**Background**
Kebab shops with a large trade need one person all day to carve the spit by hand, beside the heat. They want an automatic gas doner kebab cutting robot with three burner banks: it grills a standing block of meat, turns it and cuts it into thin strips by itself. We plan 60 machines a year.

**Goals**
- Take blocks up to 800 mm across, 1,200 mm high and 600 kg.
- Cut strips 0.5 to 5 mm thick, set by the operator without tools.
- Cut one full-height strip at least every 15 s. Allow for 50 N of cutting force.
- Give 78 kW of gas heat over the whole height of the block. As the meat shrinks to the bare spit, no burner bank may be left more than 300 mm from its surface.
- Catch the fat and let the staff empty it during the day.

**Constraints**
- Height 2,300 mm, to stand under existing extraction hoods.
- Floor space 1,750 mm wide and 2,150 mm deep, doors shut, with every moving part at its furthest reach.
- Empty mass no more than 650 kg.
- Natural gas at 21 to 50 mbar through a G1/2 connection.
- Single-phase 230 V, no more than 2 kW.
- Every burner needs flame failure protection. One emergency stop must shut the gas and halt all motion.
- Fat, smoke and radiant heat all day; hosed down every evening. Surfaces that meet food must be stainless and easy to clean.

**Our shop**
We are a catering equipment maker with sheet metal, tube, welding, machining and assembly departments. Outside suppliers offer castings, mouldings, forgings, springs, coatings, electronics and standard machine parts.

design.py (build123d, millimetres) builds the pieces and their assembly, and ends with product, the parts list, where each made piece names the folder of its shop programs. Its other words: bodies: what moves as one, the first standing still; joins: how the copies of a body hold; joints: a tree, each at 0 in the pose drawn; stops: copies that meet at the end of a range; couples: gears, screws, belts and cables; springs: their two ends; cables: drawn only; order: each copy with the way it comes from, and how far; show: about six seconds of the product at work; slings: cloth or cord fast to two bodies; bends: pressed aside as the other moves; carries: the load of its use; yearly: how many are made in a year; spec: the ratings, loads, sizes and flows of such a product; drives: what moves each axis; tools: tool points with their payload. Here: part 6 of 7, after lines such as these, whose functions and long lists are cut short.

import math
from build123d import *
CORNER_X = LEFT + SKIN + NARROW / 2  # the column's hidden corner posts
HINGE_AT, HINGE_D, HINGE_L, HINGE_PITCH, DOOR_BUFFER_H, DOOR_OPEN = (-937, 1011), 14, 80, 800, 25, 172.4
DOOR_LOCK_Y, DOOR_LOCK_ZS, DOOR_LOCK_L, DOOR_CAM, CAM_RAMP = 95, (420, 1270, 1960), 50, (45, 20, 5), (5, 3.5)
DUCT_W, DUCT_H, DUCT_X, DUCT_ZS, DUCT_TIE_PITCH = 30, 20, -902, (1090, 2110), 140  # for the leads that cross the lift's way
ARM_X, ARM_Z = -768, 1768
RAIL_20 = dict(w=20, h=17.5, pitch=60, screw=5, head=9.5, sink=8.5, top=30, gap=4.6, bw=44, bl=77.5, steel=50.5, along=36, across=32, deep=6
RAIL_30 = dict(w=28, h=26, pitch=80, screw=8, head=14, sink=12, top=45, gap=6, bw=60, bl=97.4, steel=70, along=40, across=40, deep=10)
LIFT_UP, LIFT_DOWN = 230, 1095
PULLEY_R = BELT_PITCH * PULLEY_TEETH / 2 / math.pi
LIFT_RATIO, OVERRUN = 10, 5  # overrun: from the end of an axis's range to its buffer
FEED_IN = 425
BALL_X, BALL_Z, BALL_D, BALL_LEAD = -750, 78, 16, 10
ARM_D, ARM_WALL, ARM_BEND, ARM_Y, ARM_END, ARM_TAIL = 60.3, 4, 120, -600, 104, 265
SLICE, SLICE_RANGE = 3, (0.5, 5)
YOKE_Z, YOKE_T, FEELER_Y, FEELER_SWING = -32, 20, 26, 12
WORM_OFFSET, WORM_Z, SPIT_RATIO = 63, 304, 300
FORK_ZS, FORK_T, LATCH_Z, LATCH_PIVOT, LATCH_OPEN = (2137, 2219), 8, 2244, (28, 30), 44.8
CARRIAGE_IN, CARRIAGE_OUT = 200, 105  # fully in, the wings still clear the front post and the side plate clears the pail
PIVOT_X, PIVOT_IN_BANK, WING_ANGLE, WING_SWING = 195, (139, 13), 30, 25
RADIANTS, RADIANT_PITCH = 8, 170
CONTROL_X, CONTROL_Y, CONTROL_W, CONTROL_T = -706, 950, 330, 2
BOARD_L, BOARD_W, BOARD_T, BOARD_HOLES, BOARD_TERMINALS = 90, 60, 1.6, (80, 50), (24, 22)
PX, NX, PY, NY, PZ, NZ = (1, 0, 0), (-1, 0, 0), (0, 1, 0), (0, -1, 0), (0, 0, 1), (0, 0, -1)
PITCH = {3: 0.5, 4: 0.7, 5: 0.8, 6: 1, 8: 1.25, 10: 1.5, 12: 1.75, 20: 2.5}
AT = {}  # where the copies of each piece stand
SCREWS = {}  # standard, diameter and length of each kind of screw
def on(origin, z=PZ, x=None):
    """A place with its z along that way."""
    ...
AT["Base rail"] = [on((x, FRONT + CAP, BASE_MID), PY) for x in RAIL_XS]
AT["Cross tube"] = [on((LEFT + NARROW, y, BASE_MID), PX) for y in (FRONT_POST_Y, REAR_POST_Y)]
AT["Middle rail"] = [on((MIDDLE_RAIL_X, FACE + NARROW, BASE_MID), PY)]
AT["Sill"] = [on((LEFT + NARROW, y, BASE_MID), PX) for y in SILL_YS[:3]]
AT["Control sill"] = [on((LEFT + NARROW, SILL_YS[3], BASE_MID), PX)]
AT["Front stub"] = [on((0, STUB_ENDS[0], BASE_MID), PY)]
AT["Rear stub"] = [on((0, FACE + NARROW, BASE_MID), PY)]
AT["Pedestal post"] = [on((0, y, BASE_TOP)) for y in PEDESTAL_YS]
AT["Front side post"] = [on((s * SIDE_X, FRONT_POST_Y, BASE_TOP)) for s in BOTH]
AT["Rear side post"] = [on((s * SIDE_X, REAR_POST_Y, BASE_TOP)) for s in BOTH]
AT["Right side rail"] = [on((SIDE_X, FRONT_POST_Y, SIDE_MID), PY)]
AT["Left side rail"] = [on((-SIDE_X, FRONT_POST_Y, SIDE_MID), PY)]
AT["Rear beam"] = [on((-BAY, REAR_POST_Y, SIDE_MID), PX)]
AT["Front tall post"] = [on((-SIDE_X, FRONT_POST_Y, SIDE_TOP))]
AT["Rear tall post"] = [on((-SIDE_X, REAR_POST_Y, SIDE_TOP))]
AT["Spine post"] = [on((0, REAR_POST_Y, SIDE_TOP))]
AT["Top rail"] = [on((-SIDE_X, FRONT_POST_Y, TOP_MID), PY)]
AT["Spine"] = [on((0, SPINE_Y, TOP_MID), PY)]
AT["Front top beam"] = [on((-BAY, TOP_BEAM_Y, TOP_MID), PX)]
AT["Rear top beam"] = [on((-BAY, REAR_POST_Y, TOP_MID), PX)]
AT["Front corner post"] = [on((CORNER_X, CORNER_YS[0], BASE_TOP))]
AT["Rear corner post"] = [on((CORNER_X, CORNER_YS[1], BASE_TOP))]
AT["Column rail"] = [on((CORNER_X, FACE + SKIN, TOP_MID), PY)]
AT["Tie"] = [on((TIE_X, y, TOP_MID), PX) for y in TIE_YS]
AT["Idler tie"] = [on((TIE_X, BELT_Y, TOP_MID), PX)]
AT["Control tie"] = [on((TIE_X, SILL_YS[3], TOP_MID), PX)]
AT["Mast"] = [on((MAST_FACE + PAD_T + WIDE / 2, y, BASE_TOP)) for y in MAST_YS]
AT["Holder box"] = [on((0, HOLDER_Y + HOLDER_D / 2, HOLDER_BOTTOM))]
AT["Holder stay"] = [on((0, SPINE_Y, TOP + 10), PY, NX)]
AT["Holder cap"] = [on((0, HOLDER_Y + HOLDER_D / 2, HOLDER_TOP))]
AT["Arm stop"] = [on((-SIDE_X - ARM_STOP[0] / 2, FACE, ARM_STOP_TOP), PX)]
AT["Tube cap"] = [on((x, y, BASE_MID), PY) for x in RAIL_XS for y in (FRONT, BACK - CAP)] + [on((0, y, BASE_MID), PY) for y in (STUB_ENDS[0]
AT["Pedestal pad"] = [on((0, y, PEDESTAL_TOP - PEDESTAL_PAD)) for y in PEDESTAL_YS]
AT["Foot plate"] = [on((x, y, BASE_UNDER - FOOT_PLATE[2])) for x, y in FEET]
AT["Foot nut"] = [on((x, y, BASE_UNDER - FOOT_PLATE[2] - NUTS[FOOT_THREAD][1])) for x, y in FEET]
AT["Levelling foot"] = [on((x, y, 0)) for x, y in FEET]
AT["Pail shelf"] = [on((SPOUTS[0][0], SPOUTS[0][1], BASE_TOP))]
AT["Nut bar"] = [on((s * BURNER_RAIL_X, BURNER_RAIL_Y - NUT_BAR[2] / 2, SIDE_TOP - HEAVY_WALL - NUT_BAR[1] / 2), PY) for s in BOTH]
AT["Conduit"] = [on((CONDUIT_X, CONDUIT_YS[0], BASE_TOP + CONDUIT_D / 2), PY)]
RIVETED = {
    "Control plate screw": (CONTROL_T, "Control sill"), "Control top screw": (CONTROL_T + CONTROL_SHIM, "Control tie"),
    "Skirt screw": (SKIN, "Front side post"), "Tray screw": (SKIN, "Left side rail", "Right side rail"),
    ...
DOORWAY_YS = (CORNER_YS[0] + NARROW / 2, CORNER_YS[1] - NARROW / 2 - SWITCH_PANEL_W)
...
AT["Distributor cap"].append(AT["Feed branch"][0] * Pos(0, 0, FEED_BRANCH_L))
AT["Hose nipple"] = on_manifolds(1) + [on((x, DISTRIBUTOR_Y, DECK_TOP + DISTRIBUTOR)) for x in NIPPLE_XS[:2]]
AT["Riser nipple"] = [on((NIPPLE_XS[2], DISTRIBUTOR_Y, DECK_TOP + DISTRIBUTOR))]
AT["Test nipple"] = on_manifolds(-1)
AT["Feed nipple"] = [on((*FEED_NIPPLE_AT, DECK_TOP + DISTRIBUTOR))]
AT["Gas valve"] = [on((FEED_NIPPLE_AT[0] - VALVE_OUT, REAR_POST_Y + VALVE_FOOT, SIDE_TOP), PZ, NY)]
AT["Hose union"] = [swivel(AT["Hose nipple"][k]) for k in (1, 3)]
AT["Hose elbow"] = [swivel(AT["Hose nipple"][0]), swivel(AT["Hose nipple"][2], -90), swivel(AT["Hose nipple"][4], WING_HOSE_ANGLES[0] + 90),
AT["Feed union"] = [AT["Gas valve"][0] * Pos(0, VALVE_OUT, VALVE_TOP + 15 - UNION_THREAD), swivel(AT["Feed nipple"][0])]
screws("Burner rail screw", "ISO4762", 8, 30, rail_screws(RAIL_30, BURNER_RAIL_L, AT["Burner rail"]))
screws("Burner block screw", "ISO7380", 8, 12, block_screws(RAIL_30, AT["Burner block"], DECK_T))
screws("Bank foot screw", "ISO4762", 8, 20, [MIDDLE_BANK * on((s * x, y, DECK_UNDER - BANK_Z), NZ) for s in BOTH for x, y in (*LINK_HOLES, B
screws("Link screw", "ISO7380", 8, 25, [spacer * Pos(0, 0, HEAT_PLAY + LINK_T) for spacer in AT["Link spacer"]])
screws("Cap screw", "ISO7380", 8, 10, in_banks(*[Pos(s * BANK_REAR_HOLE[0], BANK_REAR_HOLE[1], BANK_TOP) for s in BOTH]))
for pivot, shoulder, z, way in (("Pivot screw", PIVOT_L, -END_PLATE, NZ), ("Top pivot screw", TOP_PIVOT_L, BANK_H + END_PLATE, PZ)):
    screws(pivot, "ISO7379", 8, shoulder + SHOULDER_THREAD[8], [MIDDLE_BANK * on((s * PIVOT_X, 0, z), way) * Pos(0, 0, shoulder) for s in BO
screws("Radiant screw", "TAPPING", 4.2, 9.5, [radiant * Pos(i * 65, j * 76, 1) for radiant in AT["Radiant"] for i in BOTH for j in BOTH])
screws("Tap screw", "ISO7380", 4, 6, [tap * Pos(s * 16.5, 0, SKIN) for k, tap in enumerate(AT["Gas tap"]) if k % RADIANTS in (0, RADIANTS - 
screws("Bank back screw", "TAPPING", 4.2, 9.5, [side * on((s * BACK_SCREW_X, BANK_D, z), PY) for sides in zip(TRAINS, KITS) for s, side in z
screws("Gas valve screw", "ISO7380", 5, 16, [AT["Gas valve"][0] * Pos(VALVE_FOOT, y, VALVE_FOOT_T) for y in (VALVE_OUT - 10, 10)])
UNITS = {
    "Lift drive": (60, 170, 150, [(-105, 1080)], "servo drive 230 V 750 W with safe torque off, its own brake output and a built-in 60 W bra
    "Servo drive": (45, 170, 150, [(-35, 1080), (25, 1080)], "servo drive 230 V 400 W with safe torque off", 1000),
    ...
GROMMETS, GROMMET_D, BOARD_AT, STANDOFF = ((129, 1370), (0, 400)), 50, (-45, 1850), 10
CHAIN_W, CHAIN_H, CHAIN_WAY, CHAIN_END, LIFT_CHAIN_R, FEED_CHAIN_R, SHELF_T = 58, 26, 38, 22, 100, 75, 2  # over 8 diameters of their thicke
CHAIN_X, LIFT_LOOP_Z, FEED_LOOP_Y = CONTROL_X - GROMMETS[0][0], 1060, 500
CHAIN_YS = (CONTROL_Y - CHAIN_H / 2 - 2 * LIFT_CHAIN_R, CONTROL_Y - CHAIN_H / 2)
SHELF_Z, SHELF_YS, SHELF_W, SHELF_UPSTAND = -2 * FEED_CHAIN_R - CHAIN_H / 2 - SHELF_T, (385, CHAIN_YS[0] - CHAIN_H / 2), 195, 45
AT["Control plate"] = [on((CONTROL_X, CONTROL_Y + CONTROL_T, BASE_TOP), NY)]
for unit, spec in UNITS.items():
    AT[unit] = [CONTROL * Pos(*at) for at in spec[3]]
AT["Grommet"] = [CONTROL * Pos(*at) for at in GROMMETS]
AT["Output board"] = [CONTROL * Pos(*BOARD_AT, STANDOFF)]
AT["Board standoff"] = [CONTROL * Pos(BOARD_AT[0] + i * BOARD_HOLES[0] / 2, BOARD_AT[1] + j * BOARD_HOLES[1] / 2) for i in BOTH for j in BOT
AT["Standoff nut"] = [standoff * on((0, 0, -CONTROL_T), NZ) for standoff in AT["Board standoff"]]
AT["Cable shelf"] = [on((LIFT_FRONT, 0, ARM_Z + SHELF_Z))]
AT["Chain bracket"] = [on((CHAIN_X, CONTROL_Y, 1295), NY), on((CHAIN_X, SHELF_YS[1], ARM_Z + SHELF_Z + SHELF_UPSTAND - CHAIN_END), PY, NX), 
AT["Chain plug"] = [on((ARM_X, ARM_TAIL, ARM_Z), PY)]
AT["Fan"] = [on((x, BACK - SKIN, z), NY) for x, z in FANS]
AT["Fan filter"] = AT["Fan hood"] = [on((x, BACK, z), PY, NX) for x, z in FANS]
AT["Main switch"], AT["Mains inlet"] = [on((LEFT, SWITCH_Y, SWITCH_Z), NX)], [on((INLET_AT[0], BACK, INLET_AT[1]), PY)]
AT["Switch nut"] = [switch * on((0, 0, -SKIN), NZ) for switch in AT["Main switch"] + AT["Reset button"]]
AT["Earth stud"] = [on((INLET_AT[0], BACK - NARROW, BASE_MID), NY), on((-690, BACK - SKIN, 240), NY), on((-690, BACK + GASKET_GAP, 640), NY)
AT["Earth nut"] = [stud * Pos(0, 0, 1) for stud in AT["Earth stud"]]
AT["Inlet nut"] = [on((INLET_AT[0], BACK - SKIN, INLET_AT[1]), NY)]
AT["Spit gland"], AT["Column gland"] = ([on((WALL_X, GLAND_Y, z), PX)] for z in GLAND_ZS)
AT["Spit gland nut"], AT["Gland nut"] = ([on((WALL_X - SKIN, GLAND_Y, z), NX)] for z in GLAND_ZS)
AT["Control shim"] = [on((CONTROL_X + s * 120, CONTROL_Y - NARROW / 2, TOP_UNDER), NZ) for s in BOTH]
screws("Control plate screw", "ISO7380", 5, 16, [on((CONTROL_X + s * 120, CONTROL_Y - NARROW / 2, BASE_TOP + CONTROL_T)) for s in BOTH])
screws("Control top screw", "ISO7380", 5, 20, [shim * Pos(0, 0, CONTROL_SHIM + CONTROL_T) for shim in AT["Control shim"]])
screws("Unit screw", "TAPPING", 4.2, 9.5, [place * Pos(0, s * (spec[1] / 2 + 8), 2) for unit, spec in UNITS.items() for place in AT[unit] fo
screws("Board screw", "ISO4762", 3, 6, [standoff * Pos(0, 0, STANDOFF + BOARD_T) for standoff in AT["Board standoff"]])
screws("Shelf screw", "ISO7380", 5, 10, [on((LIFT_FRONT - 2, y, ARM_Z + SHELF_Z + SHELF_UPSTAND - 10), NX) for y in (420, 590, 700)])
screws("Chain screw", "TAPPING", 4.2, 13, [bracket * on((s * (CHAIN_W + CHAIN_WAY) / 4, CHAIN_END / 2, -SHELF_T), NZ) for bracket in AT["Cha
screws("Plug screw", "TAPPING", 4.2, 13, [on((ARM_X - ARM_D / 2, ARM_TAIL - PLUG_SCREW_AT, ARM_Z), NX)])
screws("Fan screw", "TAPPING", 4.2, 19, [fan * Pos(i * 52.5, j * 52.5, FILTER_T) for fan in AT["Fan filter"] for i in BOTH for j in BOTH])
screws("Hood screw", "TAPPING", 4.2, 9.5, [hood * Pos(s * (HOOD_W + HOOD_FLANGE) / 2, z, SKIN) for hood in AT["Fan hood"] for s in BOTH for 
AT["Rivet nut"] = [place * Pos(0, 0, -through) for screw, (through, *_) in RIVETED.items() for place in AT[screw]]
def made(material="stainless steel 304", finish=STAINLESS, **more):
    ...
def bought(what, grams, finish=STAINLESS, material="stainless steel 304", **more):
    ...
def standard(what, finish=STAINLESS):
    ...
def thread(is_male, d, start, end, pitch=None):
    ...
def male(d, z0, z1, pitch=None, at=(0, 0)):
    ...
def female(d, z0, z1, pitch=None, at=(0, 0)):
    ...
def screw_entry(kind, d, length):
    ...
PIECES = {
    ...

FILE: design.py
    "Tap knob": bought("gas tap knob 42, D shaft 8", 18, "black plastic", "PPS-GF40"),
    "Injector": bought(f"cap injector M10x1, {JET} mm", 9, "brass", "brass", threads=[female(10, 0, 8, 1)]),
    "Pipe injector": bought(f"injector M10x1, male, {JET} mm", 11, "brass", "brass", threads=[male(10, -7, 0, 1)]),
    "Manifold cap": made(),
    "Distributor cap": made(),
    "Tap socket": bought("stainless weld socket M10x1 x 10", 10, threads=[female(10, 0, SOCKET_L, 1)]),
    "Hose nipple": bought("stainless weld nipple G1/2 x 30", 38, threads=[male(G_HALF[0], NIPPLE_L - 15, NIPPLE_L, G_HALF[1])]),
    "Riser nipple": bought("stainless weld nipple G1/2 x 60", 78, threads=[male(G_HALF[0], RISER_L - 15, RISER_L, G_HALF[1])]),
    "Test nipple": bought("stainless weld boss with pressure test nipple 9 mm", 30),
    "Feed nipple": bought("stainless weld nipple G1 x 30", 88, threads=[male(G_ONE[0], NIPPLE_L - 15, NIPPLE_L, G_ONE[1])]),
    "Hose union": bought("swivel union G1/2 with fibre washer, on corrugated gas hose DN16", 80, threads=[female(G_HALF[0], 0, UNION_THREAD, G_HALF[1])]),
    "Hose elbow": bought("swivel elbow G1/2 with fibre washer, on corrugated gas hose DN16", 130, threads=[female(G_HALF[0], 0, UNION_THREAD, G_HALF[1])]),
    "Feed union": bought("swivel union G1 with fibre washer, on corrugated gas hose DN25", 150, threads=[female(G_ONE[0], 0, UNION_THREAD, G_ONE[1])]),
    "Gas valve": bought("double gas solenoid valve DN25, class A, normally closed, with governor, 24 V 16 W, inlet G1/2, outlet G1", 1900, "aluminium", "aluminium",
                        threads=[thread(False, G_HALF[0], (0, VALVE_IN, VALVE_AXIS), (0, VALVE_IN - 15, VALVE_AXIS), G_HALF[1]), male(G_ONE[0], VALVE_TOP, VALVE_TOP + 15, G_ONE[1], (0, VALVE_OUT))]),
    "Control plate": made("galvanised steel DX51D", "zinc steel"),
    "Control shim": bought("stainless spacer washer 5.3 x 15 x 4", 5),
    "Earth stud": bought("stainless earthing weld stud M6 x 16, flange 16, for the earth wire", 5, threads=[male(6, 1, 16)]),
    "Earth nut": standard("ISO4032 M6"),
    "Grommet": bought("rubber grommet 50 x 42", 10, "black rubber", "rubber EPDM"),
    "Output board": made("FR4", "green plastic"),
    "Board standoff": bought("hexagon standoff M3 x 10, male and female", 2, "brass", "brass", threads=[male(3, -6, 0), female(3, STANDOFF - 7, STANDOFF)]),
    "Standoff nut": standard("ISO4032 M3"),
    "Fan": bought("fan 120 x 25, 24 V 4 W", 160, "black plastic", "PBT-GF30 V0"),
    "Fan filter": bought("clip-open filter frame with washable grease mat, for a 120 fan", 45, "black plastic", "PC-ABS V0"),
    "Fan hood": bought("stainless hose-proof hood with gasket, IP56, for a 120 fan", 650),
    "Main switch": bought("two-pole lockable main switch 230 V 25 A, 22 mm, IP66", 90, "red plastic", "PA6-GF30 V0", threads=[male(22, -12, 0, 1.5)]),
    "Reset button": bought("push button 22 mm, 24 V, 1 NO", 35, "blue plastic", "PA6-GF30 V0", threads=[male(22, -12, 0, 1.5)]),
    "Switch nut": bought("lock nut M22x1.5", 4, "black plastic", "PA6", threads=[female(22, 0, 6, 1.5)]),
    "Mains inlet": bought("mains inlet connector 230 V 16 A, with earth, IP67, M32", 70, "blue plastic", "PA6-GF30 V0", threads=[male(32, -12, 0, 1.5)]),
    "Inlet nut": bought("lock nut M32x1.5", 7, "black plastic", "PA6", threads=[female(32, 0, 6, 1.5)]),
    "Column gland": bought("cable gland M16x1.5, 4 to 8 mm", 22, threads=[male(16, -8, 0, 1.5)]),
    "Gland nut": bought("lock nut M16x1.5", 5, threads=[female(16, 0, 4, 1.5)]),
    "Spit gland": bought("cable gland M20x1.5, 7 to 13 mm", 35, threads=[male(20, -8, 0, 1.5)]),
    "Spit gland nut": bought("lock nut M20x1.5", 6, threads=[female(20, 0, 4, 1.5)]),
    **{name: bought(spec[4], spec[5], "light grey plastic", "PC-ABS V0") for name, spec in UNITS.items()},
    **{name: screw_entry(*spec) for name, spec in SCREWS.items()},
}
for name, entry in PIECES.items():
    if "bought" not in entry:
        entry.setdefault("folder", name.lower().replace(" ", "_"))

def each(*names):
    """The copies of these pieces; a name that ends in a number stands for itself."""
    return [copy for name in names for copy in ([f"{name}-{k + 1}" for k in range(len(AT[name]))] if name in AT else [name])]


def of_bank(k, *names):
    banks = lambda name: (1,) if name in LEFT_WING_PIECES else (0, 2) if name in ("Right bank side", "Bank back", "Injector") else (0, 1, 2)
    return [copy for name in names for n, copy in enumerate(each(name)) if banks(name)[n * len(banks(name)) // len(AT[name])] == k]


def rivet_nuts(*names):
    """The rivet nuts of these screws."""
    return [nut for nut, screw in zip(each("Rivet nut"), [screw for screw in RIVETED for _ in AT[screw]]) if screw in names]


def place_of(copy):
    name, _, number = copy.rpartition("-")
    return AT[name][int(number) - 1]


def point(place, *at):
    return [round(v, 3) for v in (place * Pos(*at)).position] if at else [round(v, 3) for v in place.position]


def way_of(place, way=PZ):
    return [round(v, 5) for v in (place * Pos(*way)).position - place.position]


# ---- what moves as one
TAPS, DOOR_LOCKS = range(1, 3 * RADIANTS + 1), range(1, len(DOOR_LOCK_ZS) + 1)
LEFT_WING_PIECES = ("Tap side", "Tap panel", "Pipe comb", "Jet pipe", "Pipe injector")
BANK_PIECES = ("Right bank side", "Left bank side", "Bank end plate", "Bank cap", "Radiant wall", "Bank back", "Grille carrier", "Grille rod", "Grille pin", "Radiant", "Radiant plaque", "Thermocouple",
               "Spark electrode", "Igniter", "Igniter nut", "Gas tap", "Tap socket", "Injector", "Manifold", "Manifold cap", "Test nipple", "Cap screw", "Radiant screw", "Tap screw", "Bank back screw", *LEFT_WING_PIECES)
BANK_BODIES, BANK_UNIONS = ("burner carriage", "left wing", "right wing"), ("Hose elbow-1", "Hose union-1", "Hose elbow-2")


def bank_copies(k):
    return [*of_bank(k, *BANK_PIECES), f"Hose nipple-{k + 1}", BANK_UNIONS[k]]


BODIES = {
    "frame": each("Base rail"),
    # the bellows hang between the frame and the lift and fold; they are listed with the lift
    "lift": each("Lift block", "Lift plate", "Lift block screw", "Lift block washer", "Home switch nut", "Belt block", "Belt clamp", "Belt clamp screw", "Feed rail", "Feed rail screw", "Nose plate", "Thrust block", "Thrust cover", "Thrust cover screw",
                 "Feed motor plate", "Feed bracket screw", "Feed motor", "Feed motor screw", "Thrust bearing outer", "Nose bearing outer", "Feed buffer", "Feed home switch", "Slot slider", "Slider screw", "Cable shelf", "Shelf screw",
                 "Feed limit switch", "Feed limit nut", "Feed stop screw", "Feed stop nut", "Feed dowel", "Feed diamond pin", "Rail dowel", "Arm wiper",
                 "Upper bellows", "Lower bellows", *each("Chain bracket")[1:], *each("Chain screw")[2:]),
    "lift pulley": each("Drive pulley", "Pulley key", "Pulley washer-1", "Pulley screw-1", "Lift reducer output"),
    "lift rotor": each("Lift motor shaft", "Lift reducer input"),
    "idler": each("Idler pulley", "Idler bearing outer"),
    "feed screw": each("Ball screw", "Thrust bearing inner", "Nose bearing inner", "Nose clip", "Screw lock nut", "Feed coupling", "Coupling screw", "Feed motor shaft"),
    "arm": each("Feed block", "Feed slide", "Feed block screw", "Feed block washer", "Front clamp", "Rear clamp", "Clamp dowel", "Clamp diamond pin", "Clamp foot screw", "Clamp screw", "Arm key screw", "Ball nut", "Ball nut screw", "Arm", "Chain plug", "Plug screw", "Arm plug", "Wing bracket", "Side wing", "Side wing screw", "Wing knob",
                "Head plate", "Cheek", "Head cover", "Cover screw", "Guard", "Guard ear", "Motor housing", "Motor housing screw", "Motor cap", "Motor cap screw", "Blade stator", "Front bearing outer", "Rear bearing outer",
                "Spindle seal", "Cap seal", "Motor socket", "Socket screw", "Motor plug", "Arm grommet", "Sensor grommet", "Head dowel", "Head screw", "Guide pin", "Pin washer-2", "Pin screw-2"),
    "blade": each("Spindle", "Blade rotor", "Front bearing inner", "Rear bearing inner", "Blade hub", "Hub pin", "Drive pin", "Blade", "Blade screw"),
    "thickness screw": each("Thickness screw", "Thickness nut"),
    "yoke": each("Feeler yoke", "Thickness washer", "Feeler bush", "Feeler sensor", "Sensor nut", "Sensor plug", "Feeler spring"),
    "feeler": each("Feeler lever", "Feeler pin", "Pin washer-1", "Pin screw-1", "Feeler magnet", "Feeler", "Feeler knob"),
    "spit": each("Spit shaft", "Spit bearing cone", "Spit lock nut", "Spit key", "Worm wheel", "Spit hub", "Hub screw", "Spit tube", "Spit disc", "Spit foot", "Spit cap", "Spit web", "Spit pin"),
    "spit rotor": each("Spit motor shaft", "Worm shaft"),
    "latch": each("Latch"),
    "latch lock": each("Lock pin"),
    "burner carriage": [*bank_copies(0), *each("Burner block", "Burner block screw", "Deck", "Deck stiffener", "Side plate", "Distributor", "Hinge link", "Bank spacer", "Link spacer", "Bank foot screw", "Link screw"),
                        *each("Clamp nut", "Feed branch", "Feed nipple", "Feed union-2", "Riser nipple", "Hose union-2", "Hose elbow-3", "Hose elbow-4", "Distributor cap"), *each("Hose nipple")[3:]],
    "left wing": [*bank_copies(1), *each("Pivot screw-1", "Top pivot screw-1", "Wing quadrant-1", "Grip stud-1", "Wing grip-1")],
    "right wing": [*bank_copies(2), *each("Pivot screw-2", "Top pivot screw-2", "Wing quadrant-2", "Grip stud-2", "Wing grip-2")],
    "carriage clamp": each("Clamp wing screw"),
    "left wing clamp": each("Wing clamp screw-1"),
    "right wing clamp": each("Wing clamp screw-2"),
    "side door": each("Side door", "Door seal", "Hinge socket", "Door lock", "Door lock nut", "Earth stud-4", "Earth nut-4", *each("Stiffener")[2:]),
    **{f"door lock {k}": [f"Lock spindle-{k}", f"Door cam-{k}", f"Cam screw-{k}"] for k in DOOR_LOCKS},
    **{f"tap {k}": [f"Tap plug-{k}", f"Tap knob-{k}"] for k in TAPS},
}


def joint(name, kind, parent, body, place, way=PZ, **more):
    return {"name": name, "type": kind, "on": parent, "moves": body, "at": point(place), "axis": way_of(place, way), **more}


THICKNESS_TRAVEL = [SLICE - SLICE_RANGE[1], SLICE - SLICE_RANGE[0]]  # forward makes the slice thinner
JOINTS = [
    joint("lift", "slide", "frame", "lift", AT["Lift plate"][0], PY, range=[-LIFT_DOWN, LIFT_UP]),
    joint("lift pulley", "hinge", "frame", "lift pulley", AT["Drive pulley"][0]),
    joint("lift rotor", "hinge", "frame", "lift rotor", AT["Lift motor"][0]),
    joint("idler", "hinge", "frame", "idler", AT["Idler pulley"][0]),
    joint("feed", "slide", "lift", "arm", AT["Arm"][0], PY, range=[0, FEED_IN]),
    joint("feed screw", "hinge", "lift", "feed screw", AT["Ball screw"][0]),
    joint("blade", "hinge", "arm", "blade", SPINDLE),
    joint("thickness", "slide", "arm", "yoke", AT["Guide pin"][0], NZ, range=THICKNESS_TRAVEL),
    joint("thickness screw", "hinge", "yoke", "thickness screw", AT["Thickness screw"][0], NZ, range=[360 * travel / PITCH[6] for travel in THICKNESS_TRAVEL], holds_by=["Thickness washer-1", "Thickness screw-1"]),
    joint("feeler", "hinge", "yoke", "feeler", AT["Feeler pin"][0], NZ, range=[0, FEELER_SWING], holds_by="load"),
    joint("spit", "hinge", "frame", "spit", AT["Spit hub"][0]),
    joint("spit rotor", "hinge", "frame", "spit rotor", AT["Spit motor"][0]),
    joint("latch", "hinge", "frame", "latch", AT["Latch"][0], range=[0, LATCH_OPEN], after={"latch lock": LOCK_TRAVEL}, holds_by=["Latch washer-1", "Latch-1"]),
    joint("latch lock", "slide", "frame", "latch lock", AT["Latch lock"][0], range=[0, LOCK_TRAVEL], holds_by=["Latch lock-1", "Lock pin-1"]),
    joint("burner carriage", "slide", "frame", "burner carriage", AT["Deck"][0], PY, range=[-CARRIAGE_IN, CARRIAGE_OUT], after={"carriage clamp": 360}, holds_by=["Clamp wing screw-1", "Burner rail-2"]),
    joint("carriage clamp", "screw", "burner carriage", "carriage clamp", AT["Clamp wing screw"][0], pitch=PITCH[8], range=[0, 360]),
    *[joint(wing, "hinge", "burner carriage", wing, AT["Top pivot screw"][k - 1], way, range=[0, WING_SWING], after={f"{wing} clamp": 360}, holds_by=[f"Wing clamp screw-{k}", f"Wing quadrant-{k}"])
      for k, wing, way in ((1, "left wing", PZ), (2, "right wing", NZ))],
    *[joint(f"{wing} clamp", "screw", "burner carriage", f"{wing} clamp", screw, pitch=PITCH[8], range=[0, 360]) for wing, screw in zip(BANK_BODIES[1:], AT["Wing clamp screw"])],
    joint("side door", "hinge", "frame", "side door", AT["Hinge pin"][1], NZ, range=[0, DOOR_OPEN], after={f"door lock {k}": 90 for k in DOOR_LOCKS}, lifts_off=True, holds_by=["Door cam-2", "Front corner post-1"]),
    *[joint(f"door lock {k}", "hinge", "side door", f"door lock {k}", AT["Door lock"][k - 1], range=[0, 90], holds_by=[f"Door lock-{k}", f"Lock spindle-{k}"]) for k in DOOR_LOCKS],
    *[joint(f"tap {k}", "hinge", BANK_BODIES[(k - 1) // RADIANTS], f"tap {k}", AT["Gas tap"][k - 1], range=[0, 210], holds_by=[f"Gas tap-{k}", f"Tap plug-{k}"]) for k in TAPS],
]
STOPS = [
    {"joint": "burner carriage", "at": CARRIAGE_OUT, "between": ["Side plate-1", "Carriage stop-1"]},
    {"joint": "burner carriage", "at": -CARRIAGE_IN, "between": ["Side plate-1", "Carriage stop-2"]},
    {"joint": "thickness", "at": THICKNESS_TRAVEL[0], "between": ["Feeler yoke-1", "Pin washer-2"]},
    {"joint": "thickness", "at": THICKNESS_TRAVEL[1], "between": ["Thickness nut-1", "Head plate-1"]},
    *[{"joint": "feeler", "at": at, "between": ["Feeler lever-1", "Feeler yoke-1"]} for at in (0, FEELER_SWING)],
    {"joint": "latch", "at": 0, "between": ["Latch-1", "Spit pin-1"]},
    {"joint": "latch", "at": LATCH_OPEN, "between": ["Latch-1", "Holder box-1"]},
    {"joint": "side door", "at": DOOR_OPEN, "between": ["Side door-1", "Door buffer-1"]},
    *[{"joint": wing, "at": at, "between": [f"Wing quadrant-{k}", f"Wing clamp screw-{k}"]} for k, wing in ((1, "left wing"), (2, "right wing")) for at in (0, WING_SWING)],
]
COUPLES = [
    {"follows": "lift pulley", "drive": "lift", "ratio": -math.degrees(1 / PULLEY_R), "between": ["Drive pulley-1", "Belt clamp-1"], "belt": "Lift belt-1"},
    {"follows": "idler", "drive": "lift pulley", "between": ["Idler pulley-1", "Drive pulley-1"], "belt": "Lift belt-1"},
    {"follows": "lift rotor", "drive": "lift pulley", "ratio": LIFT_RATIO, "between": ["Lift reducer input-1", "Lift reducer output-1"], "unit": True},
    {"follows": "feed screw", "drive": "feed", "ratio": 360 / BALL_LEAD, "between": ["Ball screw-1", "Ball nut-1"], "unit": True},
    {"follows": "spit rotor", "drive": "spit", "ratio": SPIT_RATIO, "between": ["Worm shaft-1", "Worm wheel-1"], "unit": True},
    {"follows": "thickness", "drive": "thickness screw", "ratio": PITCH[6] / 360, "between": ["Head plate-1", "Thickness screw-1"]},
]
DRIVES = [
    {"joint": "lift", "by": ["Lift motor-1", "Lift motor shaft-1"], "rated": 700, "peak": 1200, "speed": 300, "brake": True},
    {"joint": "feed", "by": ["Feed motor-1", "Feed motor shaft-1"], "rated": 300, "peak": 900, "speed": 150},
    {"joint": "blade", "by": ["Blade stator-1", "Blade rotor-1"], "rated": 1.1, "peak": 1.9, "speed": 18000},
    {"joint": "spit", "by": ["Spit motor-1", "Spit motor shaft-1"], "rated": 120, "peak": 200, "speed": 18},
]


# ---- joins
def joined(how, first, *others):
    return [[a, b, how] for a in each(first) for b in each(*others)]


def paired(how, first, second):
    return [[a, b, how] for a, b in zip(*(each(names) if isinstance(names, str) else each(*names) for names in (first, second)))]


def bank_joins(k):
    sides, carriers, pins = of_bank(k, "Left bank side", "Right bank side", "Tap side"), of_bank(k, "Grille carrier"), of_bank(k, "Grille pin")
    return [*[[side, other, "weld"] for side in sides for other in of_bank(k, "Radiant wall", "Bank end plate")], 
            *paired("weld", pins, [side for side in sides for _ in HOOK_ZS]), *[[carrier, of_bank(k, "Bank end plate")[0], "rests"] for carrier in carriers],
            *[[rod, carrier, "weld"] for rod in of_bank(k, "Grille rod") for carrier in carriers],
            *joined("weld", f"Manifold-{k + 1}", f"Hose nipple-{k + 1}", *of_bank(k, "Tap socket", "Manifold cap", "Test nipple"))]


def rivet_nut_joins():
    hosts = [each(*pieces)[k * len(each(*pieces)) // len(AT[screw])] for screw, (_, *pieces) in RIVETED.items() for k in range(len(AT[screw]))]
    return paired("crimp", hosts, "Rivet nut")


# Welds are TIG; studs and grille pins are stud-welded, the nut bars plug-welded, and stiffeners, seam channel and pipe comb spot-welded.
# The corners of the tray and the side door, welded tight within the one piece, have no entry
# Screws on the lift, the feed, the head and the spit drive, and the shoulder screws, go in with medium thread locker; the taps, jet pipes and injectors with gas thread sealant.
JOINS = [
    *joined("weld", "Cross tube", "Base rail", "Middle rail"), *joined("weld", "Sill", "Base rail-1", "Middle rail"), *joined("weld", "Control sill", "Base rail-1", "Middle rail"),
    *joined("weld", "Cross tube-1", "Front stub", "Rear stub", "Front side post", "Pail shelf"), *joined("weld", "Cross tube-2", "Rear side post"), *joined("weld", "Column floor", "Cross tube"),
    *paired("weld", "Tube cap", ["Base rail-1", "Base rail-1", "Base rail-2", "Base rail-2", "Front stub", "Rear stub"]),
    *paired("weld", "Foot plate", ["Base rail-1", "Base rail-1", "Base rail-2", "Base rail-2", "Front stub", "Middle rail"]), *paired("weld", "Foot nut", "Foot plate"),
    *paired("weld", "Pedestal post", ["Front stub", "Rear stub"]), *paired("weld", "Pedestal pad", "Pedestal post"),
    *joined("weld", "Base rail-2", "Front side post-2", "Rear side post-2"), *joined("weld", "Base rail-1", "Front corner post", "Rear corner post"),
    *joined("weld", "Left side rail", "Front side post-1", "Rear side post-1", "Rear beam", "Front tall post", "Rear tall post"), *joined("weld", "Right side rail", "Front side post-2", "Rear side post-2", "Rear beam"),
    *joined("weld", "Top rail", "Front tall post", "Rear tall post", "Front top beam", "Rear top beam", "Tie", "Idler tie", "Control tie"),
    *joined("weld", "Column rail", "Front corner post", "Rear corner post", "Tie", "Idler tie", "Control tie"),
    *joined("weld", "Spine", "Spine post", "Rear top beam", "Holder box", "Holder stay"), *joined("weld", "Spine post", "Rear beam"), *joined("weld", "Holder box", "Front top beam", "Holder cap", "Holder stay"),
    *paired("weld", "Mast", ["Sill-1", "Sill-2"]), *paired("weld", "Mast", ["Tie-3", "Tie-4"]), *paired("weld", "Mast", "Rail pad"), *joined("weld", "Mast-1", "Buffer lug"), *joined("weld", "Front tall post", "Arm stop"), *joined("weld", "Sill-3", "Lift motor plate"),
    *paired("weld", "Nut bar", ["Left side rail", "Right side rail"]), *joined("weld", "Right side rail", "Carriage stop"), *joined("weld", "Middle rail", "Conduit"), *joined("weld", "Holder box", "Holder nut"),
    *paired("weld", "Earth stud", ["Cross tube-2", "Rear door", "Hatch", "Side door"]), *rivet_nut_joins(), *joined("weld", "Idler yoke", "Idler nut"),
    *paired("weld", "Lap bar", ["Middle rail", "Top rail"]), *paired("weld", "Lap stud", [bar for bar in each("Lap bar") for _ in range(5)]), *joined("weld", "Heat wall", "Seam channel", *each("Stiffener")[:2]),
    *joined("weld", "Switch panel", "Base rail-1", "Column rail", "Rear corner post", "Hinge pin", "Cable duct"), *joined("weld", "Front corner post", "Cable duct"), *joined("weld", "Column rail", "Door header"),
    *joined("weld", "Side door", "Hinge socket", *each("Stiffener")[2:]), *joined("glue", "Side door", "Door seal"), *joined("glue", "Seam channel", "Seam seal"),
    *joined("weld", "Panel bracket", "Bracket foot", "Box back"), *joined("weld", "Control box", "Panel stud"), *joined("weld", "Surround side", "Surround end"),
    *joined("weld", "Holder plate", "Lower fork", "Upper fork"), *joined("weld", "Upper fork", "Latch post"),
    *joined("weld", "Spit disc", "Spit tube", "Spit foot"), *joined("weld", "Spit pin", "Spit cap", "Spit web"), *joined("weld", "Spit tube", "Spit cap"),
    *joined("weld", "Tray", "Tray collar", "Tray rib", "Spout"), *joined("weld", "Skirt", "Skirt band"),
    *joined("weld", "Cheek", "Arm"), *joined("weld", "Arm", "Arm plug"), *joined("weld", "Guard", "Guard ear"),
    *joined("weld", "Deck", "Deck stiffener", "Side plate", "Distributor", "Feed branch", "Clamp nut"), *joined("weld", "Feed branch", "Feed nipple", "Distributor cap-3"), *joined("weld", "Tap panel", "Pipe comb"),
    *joined("weld", "Distributor", "Feed branch", "Riser nipple", *each("Distributor cap")[:2], *each("Hose nipple")[3:]),
    *paired("weld", "Wing quadrant", each("Bank end plate")[2::2]), *paired("weld", "Grip stud", ["Tap panel", "Bank back-2"]),
    *[join for k in range(3) for join in bank_joins(k)],
    *joined("glue", "Heat wall", "Insulation"), *joined("glue", "Hatch", "Hatch gasket", "Hatch spacer"), *joined("glue", "Bezel", "Control box", "Fascia"), *joined("glue", "Touch panel", "Touch screen"),
    *paired("glue", ["Upper bellows", "Lower bellows"], ["Surround end-2", "Surround end-1"]), *joined("glue", "Slot slider", "Upper bellows", "Lower bellows"),
    *joined("glue", "Motor housing", "Blade stator", "Front bearing outer"), *joined("glue", "Spindle", "Blade rotor"),
    *joined("press", "Spindle", "Front bearing inner", "Rear bearing inner", "Hub pin"), *joined("press", "Blade hub", "Hub pin", "Drive pin"),
    *joined("press", "Motor housing", "Spindle seal"), *joined("press", "Idler pulley", "Idler bearing outer"),
    *joined("press", "Ball screw", "Nose bearing inner"), *joined("snap", "Ball screw", "Nose clip"),
    *joined("press", "Lift plate", "Feed dowel", "Rail dowel"), *joined("press", "Feed slide", "Clamp dowel"), *joined("press", "Slot slider", "Arm wiper"),
    *joined("glue", "Lift plate", "Feed diamond pin"), *joined("glue", "Feed slide", "Clamp diamond pin"),
    *joined("press", "Bearing housing", "Spit bearing cup", "Spit seal"), *joined("press", "Spit shaft", "Spit bearing cone-2"),
    *joined("clamp", "Arm", "Front clamp", "Rear clamp"), *joined("press", "Feeler yoke", "Feeler bush"), *paired("press", "Cheek", "Head dowel"),
    *joined("press", "Feeler lever", "Feeler pin"), *joined("press", "Head plate", "Guide pin"), *joined("glue", "Feeler lever", "Feeler magnet"),
    *paired("press", "Tap knob", "Tap plug"), *paired("snap", "Thermocouple", "Radiant"), *paired("snap", "Spark electrode", "Radiant"),
    *joined("snap", "Control plate", "Grommet"), *joined("snap", "Front corner post", "Post grommet", "Post sleeve"), *joined("snap", "Arm", *ARM_PORTS), *joined("press", "Tray", "Drain plug"),
    *joined("rests", "Fat pail", "Pail shelf"), *joined("rests", "Spit hub", "Spit shaft"), *joined("rests", "Spit foot", "Spit shaft"),
]


# ---- order of assembly
def put(way, travel, *names, **more):
    return [{"put": each(*names), "from": list(way), "travel": travel, **more}]


def along(path, *names):
    return [{"put": each(*names), "path": [list(move) for move in path]}]


def start(*names):
    return [{"put": each(*names)}]


def fit(travel, *names, way=PZ, **more):
    """Each copy comes in along its own axis; those that point the same way go in one step."""
    steps = {}
    for copy in each(*names):
        steps.setdefault(tuple(way_of(place_of(copy), way)), []).append(copy)
    return [step for along, group in steps.items() for step in put(along, travel, *group, **more)]


def drive(*names):
    return [step for name in names for step in fit(SCREWS[name][2] + 15, name)]


def group(name, *steps):
    return [{"group": name, "steps": [step for part in steps for step in part]}]


def fasten_rails(screw, block, size, push):
    """The blocks are pushed aside for the screws under them."""
    covered = [copy for copy in each(screw) if any((place_of(copy).position - place.position).length < size["bl"] / 2 + size["head"] for place in AT[block])]
    shift = way_of(AT[block][0], (push, 0, 0))
    return fit(55, *[copy for copy in each(screw) if copy not in covered]) + fit(55, *covered, aside={copy: shift for copy in each(block)})


def bank_steps(k):
    bank = BANKS[k]
    front, back, right = (way_of(bank, way) for way in (NY, PY, PX))
    one = lambda *names: of_bank(k, *names)
    beside, out, inward, up = (way_of(TRAINS[k], way) for way in (PX, PY, NY, PZ))
    caps, plates, carriers, pins = one("Manifold cap"), one("Bank end plate"), one("Grille carrier"), one("Grille pin")
    piped = HANDS[k] < 0
    jets = put(beside, 30, "Jet pipe") + fit(20, "Pipe injector") if piped else put(beside, 30, *one("Injector"))
    panel = group(f"panel {k + 1}", start(*one("Tap panel", "Bank back")), put(front, 30, "Pipe comb") if piped else [], fit(20, f"Grip stud-{k}")) + put(out, 60, f"@panel {k + 1}") if k else put(out, 60, *one("Bank back"))
    return [
        *group(f"grille {k + 1}", start(carriers[0]), put(right, 30, *one("Grille rod")), put(right, 30, carriers[1])),
        *group(f"gas train {k + 1}", start(*one("Manifold")), put(way_of(KITS[k], NZ), 20, caps[0]), put(up, 20, caps[1]), put(out, 20, f"Hose nipple-{k + 1}", *one("Test nipple")), put(beside, 20, *one("Tap socket")),
               put(beside, 60, *one("Gas tap", "Tap plug")), jets, panel, put(out, 20, *one("Tap screw")), put(out, 100, *one("Igniter")), put(inward, 90, *one("Igniter nut")), put(out, 40, *one("Tap knob"))),
        *group(f"left side {k + 1}", start(*one("Left bank side")), along([way_of(bank, (-15, 0, 0)), way_of(bank, (0, 40, 0)), way_of(bank, (100, 0, 0))], *pins[:2])),
        *group(f"right side {k + 1}", start(*one("Right bank side", "Tap side")), along([way_of(bank, (15, 0, 0)), way_of(bank, (0, 40, 0)), way_of(bank, (-100, 0, 0))], *pins[2:])),
        *group(f"bank {k + 1}", start(*one("Radiant wall")), put(way_of(bank, NX), 200, f"@left side {k + 1}"), put(right, 200, f"@right side {k + 1}"), put(NZ, 20, plates[0]), put(PZ, 20, plates[1]), put(NZ, 30, f"Wing quadrant-{k}") if k else [],
               put(front, 250, *one("Radiant", "Radiant plaque")), put(front, 70, *one("Radiant screw")), put(front, 90, *one("Thermocouple", "Spark electrode")), along([(0, 0, HOOK_DROP), way_of(bank, (0, -50, 0))], f"@grille {k + 1}"),
               put(back, 100, f"@gas train {k + 1}"), fit(25, *one("Bank back screw")), put(PZ, 40, *one("Bank cap")), put(PZ, 25, *one("Cap screw")), put(out, 30, BANK_UNIONS[k]), fit(30, f"Wing grip-{k}") if k else []),
    ]


TO_MEAT, FROM_MEAT, HEAD_UP = way_of(HEAD, PY), way_of(HEAD, NY), way_of(HEAD)
ORDER = [step for part in (
    # the frame is welded
    start("Base rail-1"), put(PX, 100, "Cross tube"), put(PX, 100, "Base rail-2"), put(PZ, 100, "Middle rail"), put(PZ, 100, "Sill", "Control sill"), put(PZ, 60, "Lap bar-1"), put(NX, 30, *each("Lap stud")[:5]), put(PZ, 100, "Front stub", "Rear stub"),
    put(PZ, 100, "Tube cap"), put(NZ, 30, "Foot plate", "Column floor"), put(PZ, 60, "Earth stud-1"), along([(0, -20, 0), (0, 0, 60)], "Earth nut-1"), put(PZ, 40, "Conduit"), put(NZ, 30, "Foot nut"), put(PZ, 100, "Pedestal post", "Lift motor plate"), put(PZ, 50, "Pedestal pad", "Pail shelf"),
    put(PZ, 100, "Front side post", "Rear side post"), group("left side rail", start("Left side rail"), put(NY, 950, "Nut bar-1")),
    group("right side rail", start("Right side rail"), put(NY, 950, "Nut bar-2"), put(PX, 30, "Carriage stop")), put(PZ, 100, "@left side rail"), put(PZ, 100, "@right side rail"), put(PZ, 100, "Rear beam"),
    put(PZ, 100, "Front tall post", "Rear tall post", "Spine post", "Front corner post", "Rear corner post", "Mast"), put(NX, 100, "Rail pad", "Buffer lug"), put(NY, 100, "Arm stop"), put(PZ, 100, "Column rail", "Spine"),
    group("top rail", start("Top rail"), put(NZ, 50, "Lap bar-2"), put(NX, 30, *each("Lap stud")[5:])), put(PZ, 150, "@top rail"),
    put(PZ, 100, "Tie", "Idler tie", "Control tie", "Rear top beam"), group("holder box", start("Holder box"), along([(0, 10, 0), (0, 0, 160)], "Holder nut")), put(NY, 100, "@holder box"),
    put(PZ, 100, "Front top beam", "Holder cap", "Holder stay"), put(NZ, 70, "Levelling foot"),
    fit(30, *rivet_nuts(*[screw for screw in RIVETED if screw not in ("Seam screw", "Hatch screw")])), put(NX, 40, "Switch panel"), put(NX, 40, "Cable duct", "Door header", "Hinge pin"),
    # spit drive
    group("spit drive", start("Bearing housing"), fit(60, "Spit bearing cup"), group("spit shaft", start("Spit shaft"), put(NZ, 290, "Spit bearing cone-2")), put(PZ, 300, "@spit shaft"),
          put(NZ, 170, "Spit bearing cone-1"), put(NZ, 150, "Spit lock nut"), put(PZ, 50, "Spit seal"), put(NZ, 140, "Drive plate"), drive("Housing screw"), put(PX, 30, "Spit key"),
          put(NZ, 140, "Worm gearbox", "Worm wheel", "Worm shaft"), drive("Gearbox screw"), put(NX, 50, "Spit motor", "Spit motor shaft"), drive("Spit motor screw")),
    put(PZ, 400, "@spit drive"), drive("Pedestal screw"),
    # lift
    along([(-80, 0, 0), (0, -800, 0)], "Lift rail", "Lift block"), fasten_rails("Lift rail screw", "Lift block", RAIL_20, -100), fit(30, "Lift buffer"), fit(60, "Lift limit switch", way=NZ), fit(30, "Limit switch nut"),
    group("lift drive", start("Lift reducer", "Lift reducer output", "Lift reducer input"), put(PY, 50, "Lift motor", "Lift motor shaft"), drive("Lift motor screw"), put(PZ, 20, "Pulley key")),
    along([(0, 4, 0), (0, 0, 130), (-400, 0, 0)], "@lift drive"), drive("Lift reducer screw"), *[along([(0, -42, 0), (-400, 0, 0)], name) for name in ("Drive pulley", "Pulley washer-1", "Pulley screw-1")],
    group("idler", start("Idler pulley"), put(PY, 30, "Idler bearing inner-1", "Idler bearing outer-1"), put(NY, 45, "Idler sleeve"), put(NY, 30, "Idler bearing inner-2", "Idler bearing outer-2"), 
          group("idler yoke", start("Idler yoke"), put(NZ, 100, "Idler nut")), put(PZ, 120, "@idler yoke"),
          put(NZ, 60, "Idler spacer"), put(PY, 90, "Idler axle"), put(NY, 15, "Pulley washer-2"), put(NY, 25, "Pulley screw-2")),
    along([(-120, 0, 0), (0, -400, 0)], "@idler"), put(NX, 60, "Tension nut-1"), put(PX, 60, "Tension nut-2"), drive("Tension screw"), [{"put": ["Lift belt-1"], "in_place": "threaded"}],
    # feed
    group("feed slide", start("Feed slide"), put(NX, 40, "Front clamp", "Rear clamp"), put(PX, 30, "Clamp dowel", "Clamp diamond pin"), drive("Clamp foot screw")),
    group("thrust block", start("Thrust block"), put(NY, 20, "Feed stop nut"), drive("Feed stop screw"), put(PY, 40, "Feed limit switch"), put(NY, 20, "Feed limit nut")),
    group("ball screw", start("Ball screw", "Ball nut")),
    group("lift carriage", start("Lift plate"), put(PX, 30, "Rail dowel"), put(NX, 60, "Feed rail", "Feed block"), fasten_rails("Feed rail screw", "Feed block", RAIL_20, 240), put(NX, 200, "@feed slide"), fit(130, "Feed block washer"), drive("Feed block screw"),
          put(NY, 760, "@ball screw"), drive("Ball nut screw"), put(NY, 40, "Nose bearing inner", "Nose bearing outer"), fit(30, "Nose clip", way=NX), put(PY, 150, "@thrust block"), put(NY, 60, "Nose plate"), put(NX, 150, "Feed motor plate"), put(PX, 30, "Feed dowel", "Feed diamond pin"), drive("Feed bracket screw"),
          put(PY, 200, "Thrust bearing inner-1", "Thrust bearing outer-1"), put(PY, 200, "Thrust bearing inner-2", "Thrust bearing outer-2"),
          along([(0, 40, 0), (0, 0, 100)], "Thrust cover"), drive("Thrust cover screw"), put(PY, 120, "Screw lock nut"), put(PY, 100, "Feed coupling"),
          put(PY, 50, "Feed motor", "Feed motor shaft"), drive("Feed motor screw", "Coupling screw"), fit(12, "Feed buffer"), fit(45, "Feed home switch", way=NZ), along([(0, 13, 0), (-30, 0, 0), (0, 0, -150)], "Home switch nut")),
    put(PZ, 200, "Belt block"),
    along([(-5, 0, 0), (0, 40, 0), (-500, 0, 0)], "@lift carriage"), fit(400, "Lift block washer"), fit(400, "Lift block screw"), put(PZ, 120, "Belt clamp"), drive("Belt clamp screw"), put(NX, 300, "Cable shelf"), fit(400, "Shelf screw"),
    # column
    group("heat wall", start("Heat wall"), put(NX, 40, "Seam channel", *each("Stiffener")[:2]), fit(30, *rivet_nuts("Seam screw")), put(NX, 40, "Insulation")),
    along([(-14, 0, 0), (0, -1100, 0)], "@heat wall"), drive("Heat wall screw"), fit(20, "Lap nut"),
    group("control plate", start("Control plate"), put(PY, 200, *UNITS), drive("Unit screw"), put(PY, 20, "Grommet", "Board standoff"), put(NY, 20, "Standoff nut"), put(PY, 30, "Output board"), drive("Board screw")),
    put(PY, 300, "@control plate"), put(PY, 60, "Control shim"), along([(0, 0, 40), (0, -100, 0), (-450, 0, 0)], "Control plate screw"), along([(0, 0, -70), (0, -100, 0), (-450, 0, 0)], "Control top screw"),
    group("control box", start("Control box"), fit(70, "Panel stud"), fit(20, "Bezel"), fit(20, "Fascia"), fit(80, "Touch panel", "Touch screen", way=NZ), fit(70, "Panel nut"), fit(70, "Emergency stop", "Stop button"), fit(70, "Stop nut", way=NZ),
          fit(50, "Reset button"), along([way_of(PANEL, (50, 0, 0)), way_of(PANEL, (0, 0, -60))], "Switch nut-2")),
    group("panel bracket", start("Bracket foot"), put(NY, 30, "Panel bracket"), fit(30, "Box back")),
    put(NY, 100, "Front panel"), along([(-60, 0, 0), (0, 60, 0), (0, 0, 1750)], "Front panel screw"), put(NY, 60, "Slot slider"), drive("Slider screw"), put(NY, 20, "Arm wiper"),
    group("surround", start("Surround side"), put(NY, 40, "Surround end")), put(NY, 40, "Upper bellows", "Lower bellows"), put(NY, 40, "@surround"), fit(45, "Surround screw"), put(NY, 30, "Camera", "Camera eye"), along([(0, 60, 0), (-80, 0, 0)], "Camera nut"), along([(0, 60, 0), (-80, 0, 0)], "Post grommet", "Post sleeve"),
    put(NY, 30, "@panel bracket"), along([(0, 70, 0), (-80, 0, 0)], "Bracket screw"), put(way_of(PANEL), 80, "@control box"), drive("Box screw"),
    # arm and head
    group("spindle", start("Spindle"), put(FROM_MEAT, 50, "Blade rotor"), put(TO_MEAT, 50, "Front bearing inner", "Front bearing outer"), put(FROM_MEAT, 20, "Rear bearing inner", "Rear bearing outer")),
    group("blade motor", start("Motor housing"), put(FROM_MEAT, 60, "Blade stator"), put(FROM_MEAT, 140, "@spindle"), put(TO_MEAT, 40, "Spindle seal"), 
          group("motor cap", start("Motor cap"), put(TO_MEAT, 20, "Cap seal")), put(FROM_MEAT, 30, "@motor cap"), drive("Motor cap screw"), fit(15, "Motor socket"), drive("Socket screw")),
    group("guard", start("Guard"), put(NX, 20, "Guard ear")), group("side wing", start("Wing bracket"), put(way_of(SIDE_WING, PY), 40, "Side wing"), drive("Side wing screw")),
    group("yoke", start("Feeler yoke"), fit(12, "Feeler bush"), fit(50, "Feeler sensor", way=NZ), fit(40, "Sensor nut"), fit(30, "Feeler spring"),
          group("feeler lever", start("Feeler lever"), fit(15, "Feeler magnet", way=NZ)), put(way_of(HEAD, NZ), 40, "@feeler lever"), put(NX, 55, "Feeler pin"), fit(15, "Pin washer-1"), fit(25, "Pin screw-1"),
          group("thickness screw", start("Thickness screw"), put(TO_MEAT, 50, "Thickness washer")), put(FROM_MEAT, 50, "@thickness screw"), put(TO_MEAT, 30, "Thickness nut")),
    group("head", start("Head plate"), put(FROM_MEAT, 30, "@blade motor"), put(TO_MEAT, 50, "@guard"), drive("Motor housing screw"), put(TO_MEAT, 40, "Blade hub"), along([(45, 0, 0), way_of(HEAD, (0, 60, 0))], "Hub pin"),
          put(TO_MEAT, 15, "Drive pin"), along([way_of(HEAD, (0, -7, 0)), (-70, 0, 0)], "@yoke"), fit(60, "Guide pin"), fit(15, "Pin washer-2"), fit(25, "Pin screw-2")),
    group("arm", start("Arm"), put(PX, 20, "Arm plug"), put(HEAD_UP, 80, "Cheek"), put(TO_MEAT, 20, "Head dowel"), fit(40, *ARM_PORTS), put(TO_MEAT, 130, "@head"), drive("Head screw"), fit(20, "Motor plug", "Sensor plug"),
          put(TO_MEAT, 20, "Blade"), put(TO_MEAT, 25, "Blade screw"), put(NX, 170, "Feeler"), fit(15, "Feeler knob"),
          along([way_of(HEAD, (0, 0, 40)), way_of(HEAD, (0, -180, 0))], "Head cover"), drive("Cover screw"), put(PX, 30, "@side wing"), put(PX, 25, "Wing knob")),
    put(NY, 320, "@arm"), drive("Arm key screw", "Clamp screw"), put(PY, 520, "Chain plug"), fit(300, "Plug screw"), along([(0, -45, 0), (-200, 0, 0)], "Chain bracket-1"), along([(0, 0, 15), (-200, 0, 0)], *each("Chain bracket")[1:]), fit(45, "Chain screw"),
    group("rear door", start("Rear door"), put(NY, 40, "Earth stud-2"), put(NY, 40, "Earth nut-2"), put(PY, 30, *rivet_nuts("Hatch screw")), put(NY, 40, "Fan"), put(PY, 20, "Fan filter"), drive("Fan screw"),
          put(PY, 60, "Fan hood"), drive("Hood screw"), put(PY, 60, "Mains inlet"), put(NY, 60, "Inlet nut")),
    put(PY, 300, "@rear door"), along([(-22, 0, 0), (0, -45, 0), (0, 0, 1750)], "Rear door screw"), drive("Seam screw", "Corner screw"), [{"put": ["Seam seal-1"], "in_place": "poured"}], put(PX, 30, *GLANDS), put(NX, 20, "Gland nut", "Spit gland nut"),
    group("hatch", start("Hatch"), put(NY, 30, "Earth stud-3"), put(NY, 30, "Earth nut-3"), put(NY, 30, "Hatch gasket"), put(NY, 30, "Hatch spacer")), put(PY, 40, "@hatch"), drive("Hatch screw"),
    fit(50, "Main switch"), fit(50, "Switch nut-1"), fit(30, "Door buffer"),
    group("side door", start("Side door"), put(PX, 30, "Earth stud-4", *each("Stiffener")[2:]), put(PY, 30, "Hinge socket"), put(PX, 30, "Earth nut-4", "Door seal"), fit(80, "Door lock", "Lock spindle"), fit(80, "Door lock nut")),
    along([(0, 0, 30), (-100, 0, 0)], "@side door"), *[along([(25, 0, 0), (0, 30, 0), (0, 0, 1900)], name) for name in ("Door cam", "Cam screw")], put(PZ, 70, "Lid"), drive("Lid screw"),
    # tray
    put(PZ, 30, "Fat pail"), group("skirt", start("Skirt"), put(PZ, 40, "Skirt band"), drive("Band screw"), put(PY, 40, "Tray ledge"), drive("Ledge screw")), put(NY, 220, "@skirt"), drive("Skirt screw"),
    group("tray", start("Tray"), put(PZ, 30, "Tray collar"), put(NZ, 30, "Spout", "Tray rib"), fit(30, "Drain plug")), put(PZ, 220, "@tray"), drive("Tray screw"), put(PZ, 60, "Spit hub"), drive("Hub screw"),
    # burners
    put(PZ, 60, "Burner rail", "Burner block"), fasten_rails("Burner rail screw", "Burner block", RAIL_30, -290), put(PZ, 30, "Gas valve"), drive("Gas valve screw"), put(PZ, 30, "Feed union-1"),
    *[bank_steps(k) for k in range(3)],
    group("distributor", start("Distributor"), put(NX, 20, "Distributor cap-1"), put(PX, 20, "Distributor cap-2"), put(NY, 20, "Feed branch"), put(NY, 20, "Distributor cap-3"),
          put(PZ, 20, "Feed nipple", "Riser nipple", *each("Hose nipple")[3:])),
    group("burners", start("Deck"), put(NZ, 40, "Deck stiffener", "Clamp nut"), put(PX, 30, "Side plate"), put(PZ, 30, "@distributor"), put(PZ, 30, "Feed union-2", "Hose union-2", "Hose elbow-3", "Hose elbow-4"),
          put(PZ, 30, "Hinge link-1", "Hinge link-2", "Bank spacer"), put(PZ, 60, "@bank 1"), drive("Bank foot screw")),
    put(PZ, 150, "@burners"), along([(0, 0, 60), (80, 0, 0), (0, 0, 1800)], *each("Burner block screw")[:8]), fit(30, *each("Burner block screw")[8:]), put(PZ, 80, "Clamp wing screw"),
    along([(0, 0, 30), (0, -260, 0), (120, 0, 0), (0, -390, 0), (1000, 0, 0)], "@bank 2"), put(PZ, 60, "@bank 3"), put(PZ, 20, "Link spacer"), put(PZ, 30, "Hinge link-3", "Hinge link-4"), drive("Link screw", "Pivot screw", "Top pivot screw"), put(PZ, 40, "Wing clamp screw"),
    # spit and holder
    group("holder", start("Holder plate"), put(NY, 30, "Lower fork", "Upper fork"), put(PZ, 20, "Latch post")), put(NY, 40, "@holder"), drive("Holder screw"),
    group("spit pin", start("Spit pin"), put(NZ, 160, "Spit cap"), put(NZ, 20, "Spit web")),
    group("spit", start("Spit disc"), put(NZ, 40, "Spit foot"), put(PZ, 30, "Spit tube"), put(PZ, 170, "@spit pin")),
    along([(0, 0, 36), (0, -300, 0)], "@spit"), put(PZ, 30, "Latch"), put(PZ, 20, "Latch washer"), drive("Latch screw"), put(NZ, 40, "Latch lock", "Lock pin"),
) for step in part]


# ---- cables and hoses
def laid(d, finish, through):
    return {"d": d, "finish": finish, "through": [[body, [round(v, 2) for v in at], [round(v, 4) for v in way]] for body, at, way in through]}


def cable(d, *corners, finish="black rubber", body="frame"):
    """A cable through these corners, each rounded to 3.3 d or to its fourth number; a name among them says which body carries what follows."""
    carried = []
    for corner in corners:
        if isinstance(corner, str):
            body = corner
        else:
            carried.append((body, Vector(*corner[:3]), corner[3] if corner[3:] else 3.3 * d))
    ways = [(b[1] - a[1]).normalized() for a, b in zip(carried, carried[1:])]
    through = [(*carried[0][:2], ways[0])]
    for (body, corner, radius), before, after in zip(carried[1:], ways, ways[1:]):
        cut = radius * math.tan(math.radians(before.get_angle(after)) / 2)
        through += [(body, corner - before * cut, before), (body, corner + after * cut, after)]
    through.append((*carried[-1][:2], ways[-1]))
    return laid(d, finish, [now for last, now in zip([None, *through], through) if not last or (now[1] - last[1]).length > 1])


def terminal(copy, side, shift=0, depth=25, out=38):
    """The corners by which a lead leaves a unit at its top (1) or bottom (-1)."""
    half = UNITS[copy.rpartition("-")[0]][1] / 2
    return [point(place_of(copy), shift, side * (half + step), depth) for step in (0, out)]


def lane(leaving, x, arriving):
    """From one lead's end across to an upright lane at x, and on to the other lead."""
    (_, y0, z0), (_, y1, z1) = leaving[-1], arriving[-1]
    return [*leaving, (x, y0, z0), (x, y1, z1), *arriving[::-1]]


def board_terminal(column, side, out=45):
    return [point(AT["Output board"][0], column * BOARD_TERMINALS[0], side * BOARD_TERMINALS[1], z) for z in (BOARD_T, out)]


def earth_lead(k, shift, *between, body="frame"):
    """From an earth stud to the terminal strip."""
    return cable(4, point(AT["Earth nut"][k], -5, 0, 3), point(AT["Earth nut"][k], -40, 0, 10), *between, *terminal("Terminal strip-1", -1, shift)[::-1], finish=EARTH, body=body)


def in_duct(k, leaving, side, end=150):
    """From a lead's end on the control plate past its edge, and forward in one of the ducts."""
    (_, y, z), x, floor = leaving[-1], DUCT_X + 1.4 * side, DUCT_ZS[k] + 4
    return [*leaving, (DROP_X, y, z), (DROP_X, y, floor + 75), (DROP_X, DOORWAY_YS[1] - 50, floor + 60), (x, DOORWAY_YS[1] - 100, floor + 45), (x, DOORWAY_YS[1] - 160, floor), (x, end, floor)]


def from_union(union, out=0):
    """On the hose, so far from a union's or an elbow's mouth."""
    return point(place_of(union), 0, -UNION_L - out, ELBOW_AT) if "elbow" in union else point(place_of(union), 0, 0, UNION_L + out)


def upright_loop(first, second, z, body="burner carriage"):
    """Three corners of a half circle that joins two upright hose ends from the height z."""
    a, b = (Vector(*from_union(union)[:2], z) for union in (first, second))
    r = (b - a).length / 2
    return [from_union(first), (*(a + (0, 0, r / math.sqrt(3))), r), body, (*((a + b) / 2 + (0, 0, 2 * r / math.sqrt(3))), r), (*(b + (0, 0, r / math.sqrt(3))), r), from_union(second)]


def wing_hose(k, elbow):
    """From a wing, round behind the middle bank, to the distributor."""
    (first, leaving), (last, arriving) = ((Vector(*from_union(union)), Vector(*from_union(union, 100))) for union in (BANK_UNIONS[k], elbow))
    crest = (BANK_BODIES[0], Vector(0, WING_HOSE_Y, (first.Z + last.Z) / 2), Vector(math.copysign(1, last.X), 0, 0))
    return laid(21, STEEL_HOSE, [(BANK_BODIES[k], first, (leaving - first).normalized()), crest, (BANK_BODIES[0], last, (last - arriving).normalized())])


def probe_lead(probe, tap):
    """Its loop lets the gas train stand 200 off the bank while the plugs are pushed on."""
    foot = Plane(probe * Pos(-PROBE_X, 0, -61))
    x = foot.to_local_coords(foot.intersect(Axis(tap))).X
    return [point(probe, 0, 0, -25), *[point(foot.location, *at) for at in ((PROBE_X, 0), (PROBE_X, 70), (-50, 70), (-50, -60), (x, -60), (x, 0))], point(tap, 0, 0, -62)]


def in_head(*at):
    return point(HEAD, *at)


def to_head(grommet, plug, body="arm"):
    """From inside the arm out through a grommet, and round to the plug's end."""
    port, end = Axis(AT[grommet][0]), AT[plug][0] * on((0, -PLUG_LEG, PLUG_BEND), NY)
    corner = Plane(end.position, z_dir=way_of(AT[plug][0])).intersect(port)
    return [point(AT[grommet][0], 0, 0, -ARM_D / 2 - 8), tuple(corner), body, point(end)]


def lift_chain(shift, depth=48):
    """From the upper grommet through the lift's drag chain and up to the cable shelf."""
    x, (moving, fixed), z, low = CHAIN_X + shift, CHAIN_YS, GROMMETS[0][1] + 8, LIFT_LOOP_Z - LIFT_CHAIN_R
    return [(x, CONTROL_Y + CONTROL_T + depth, z), (x, fixed, z), (x, fixed, low, LIFT_CHAIN_R), "lift", (x, moving, low, LIFT_CHAIN_R), (x, moving, ARM_Z + SHELF_Z + SHELF_UPSTAND + 32)]


def feed_chain(shift):
    """Forward along the shelf, through the feed's drag chain and down the arm."""
    x, y, z, back = ARM_X + shift, SHELF_YS[0] + 20 - shift, ARM_Z - 2 * FEED_CHAIN_R, FEED_LOOP_Y + FEED_CHAIN_R
    return [(CHAIN_X - shift + 1.5, y, z), (x, y, z), (x, back, z, FEED_CHAIN_R), "arm", (x, back, ARM_Z, FEED_CHAIN_R), (x, ARM_Y + shift, ARM_Z, ARM_BEND - shift)]


EAST, WEST, SIDE_LANE, DROP_X = CONTROL_X + 158, CONTROL_X - 165, CORNER_X + 3, CONTROL_X - 175  # upright lanes beside the units, in the switch panel, and to the ducts
LOW_X, LOW_Z = CONTROL_X - GROMMETS[1][0], GROMMETS[1][1]
SERVO_LEAD, BLADE_LEAD, SERVO_LANE = 11, ARM_PORTS["Arm grommet"][3], CONTROL_Y + CONTROL_T + 68
STEEL_HOSE, EARTH = "stainless steel", "#9acd32 plastic"
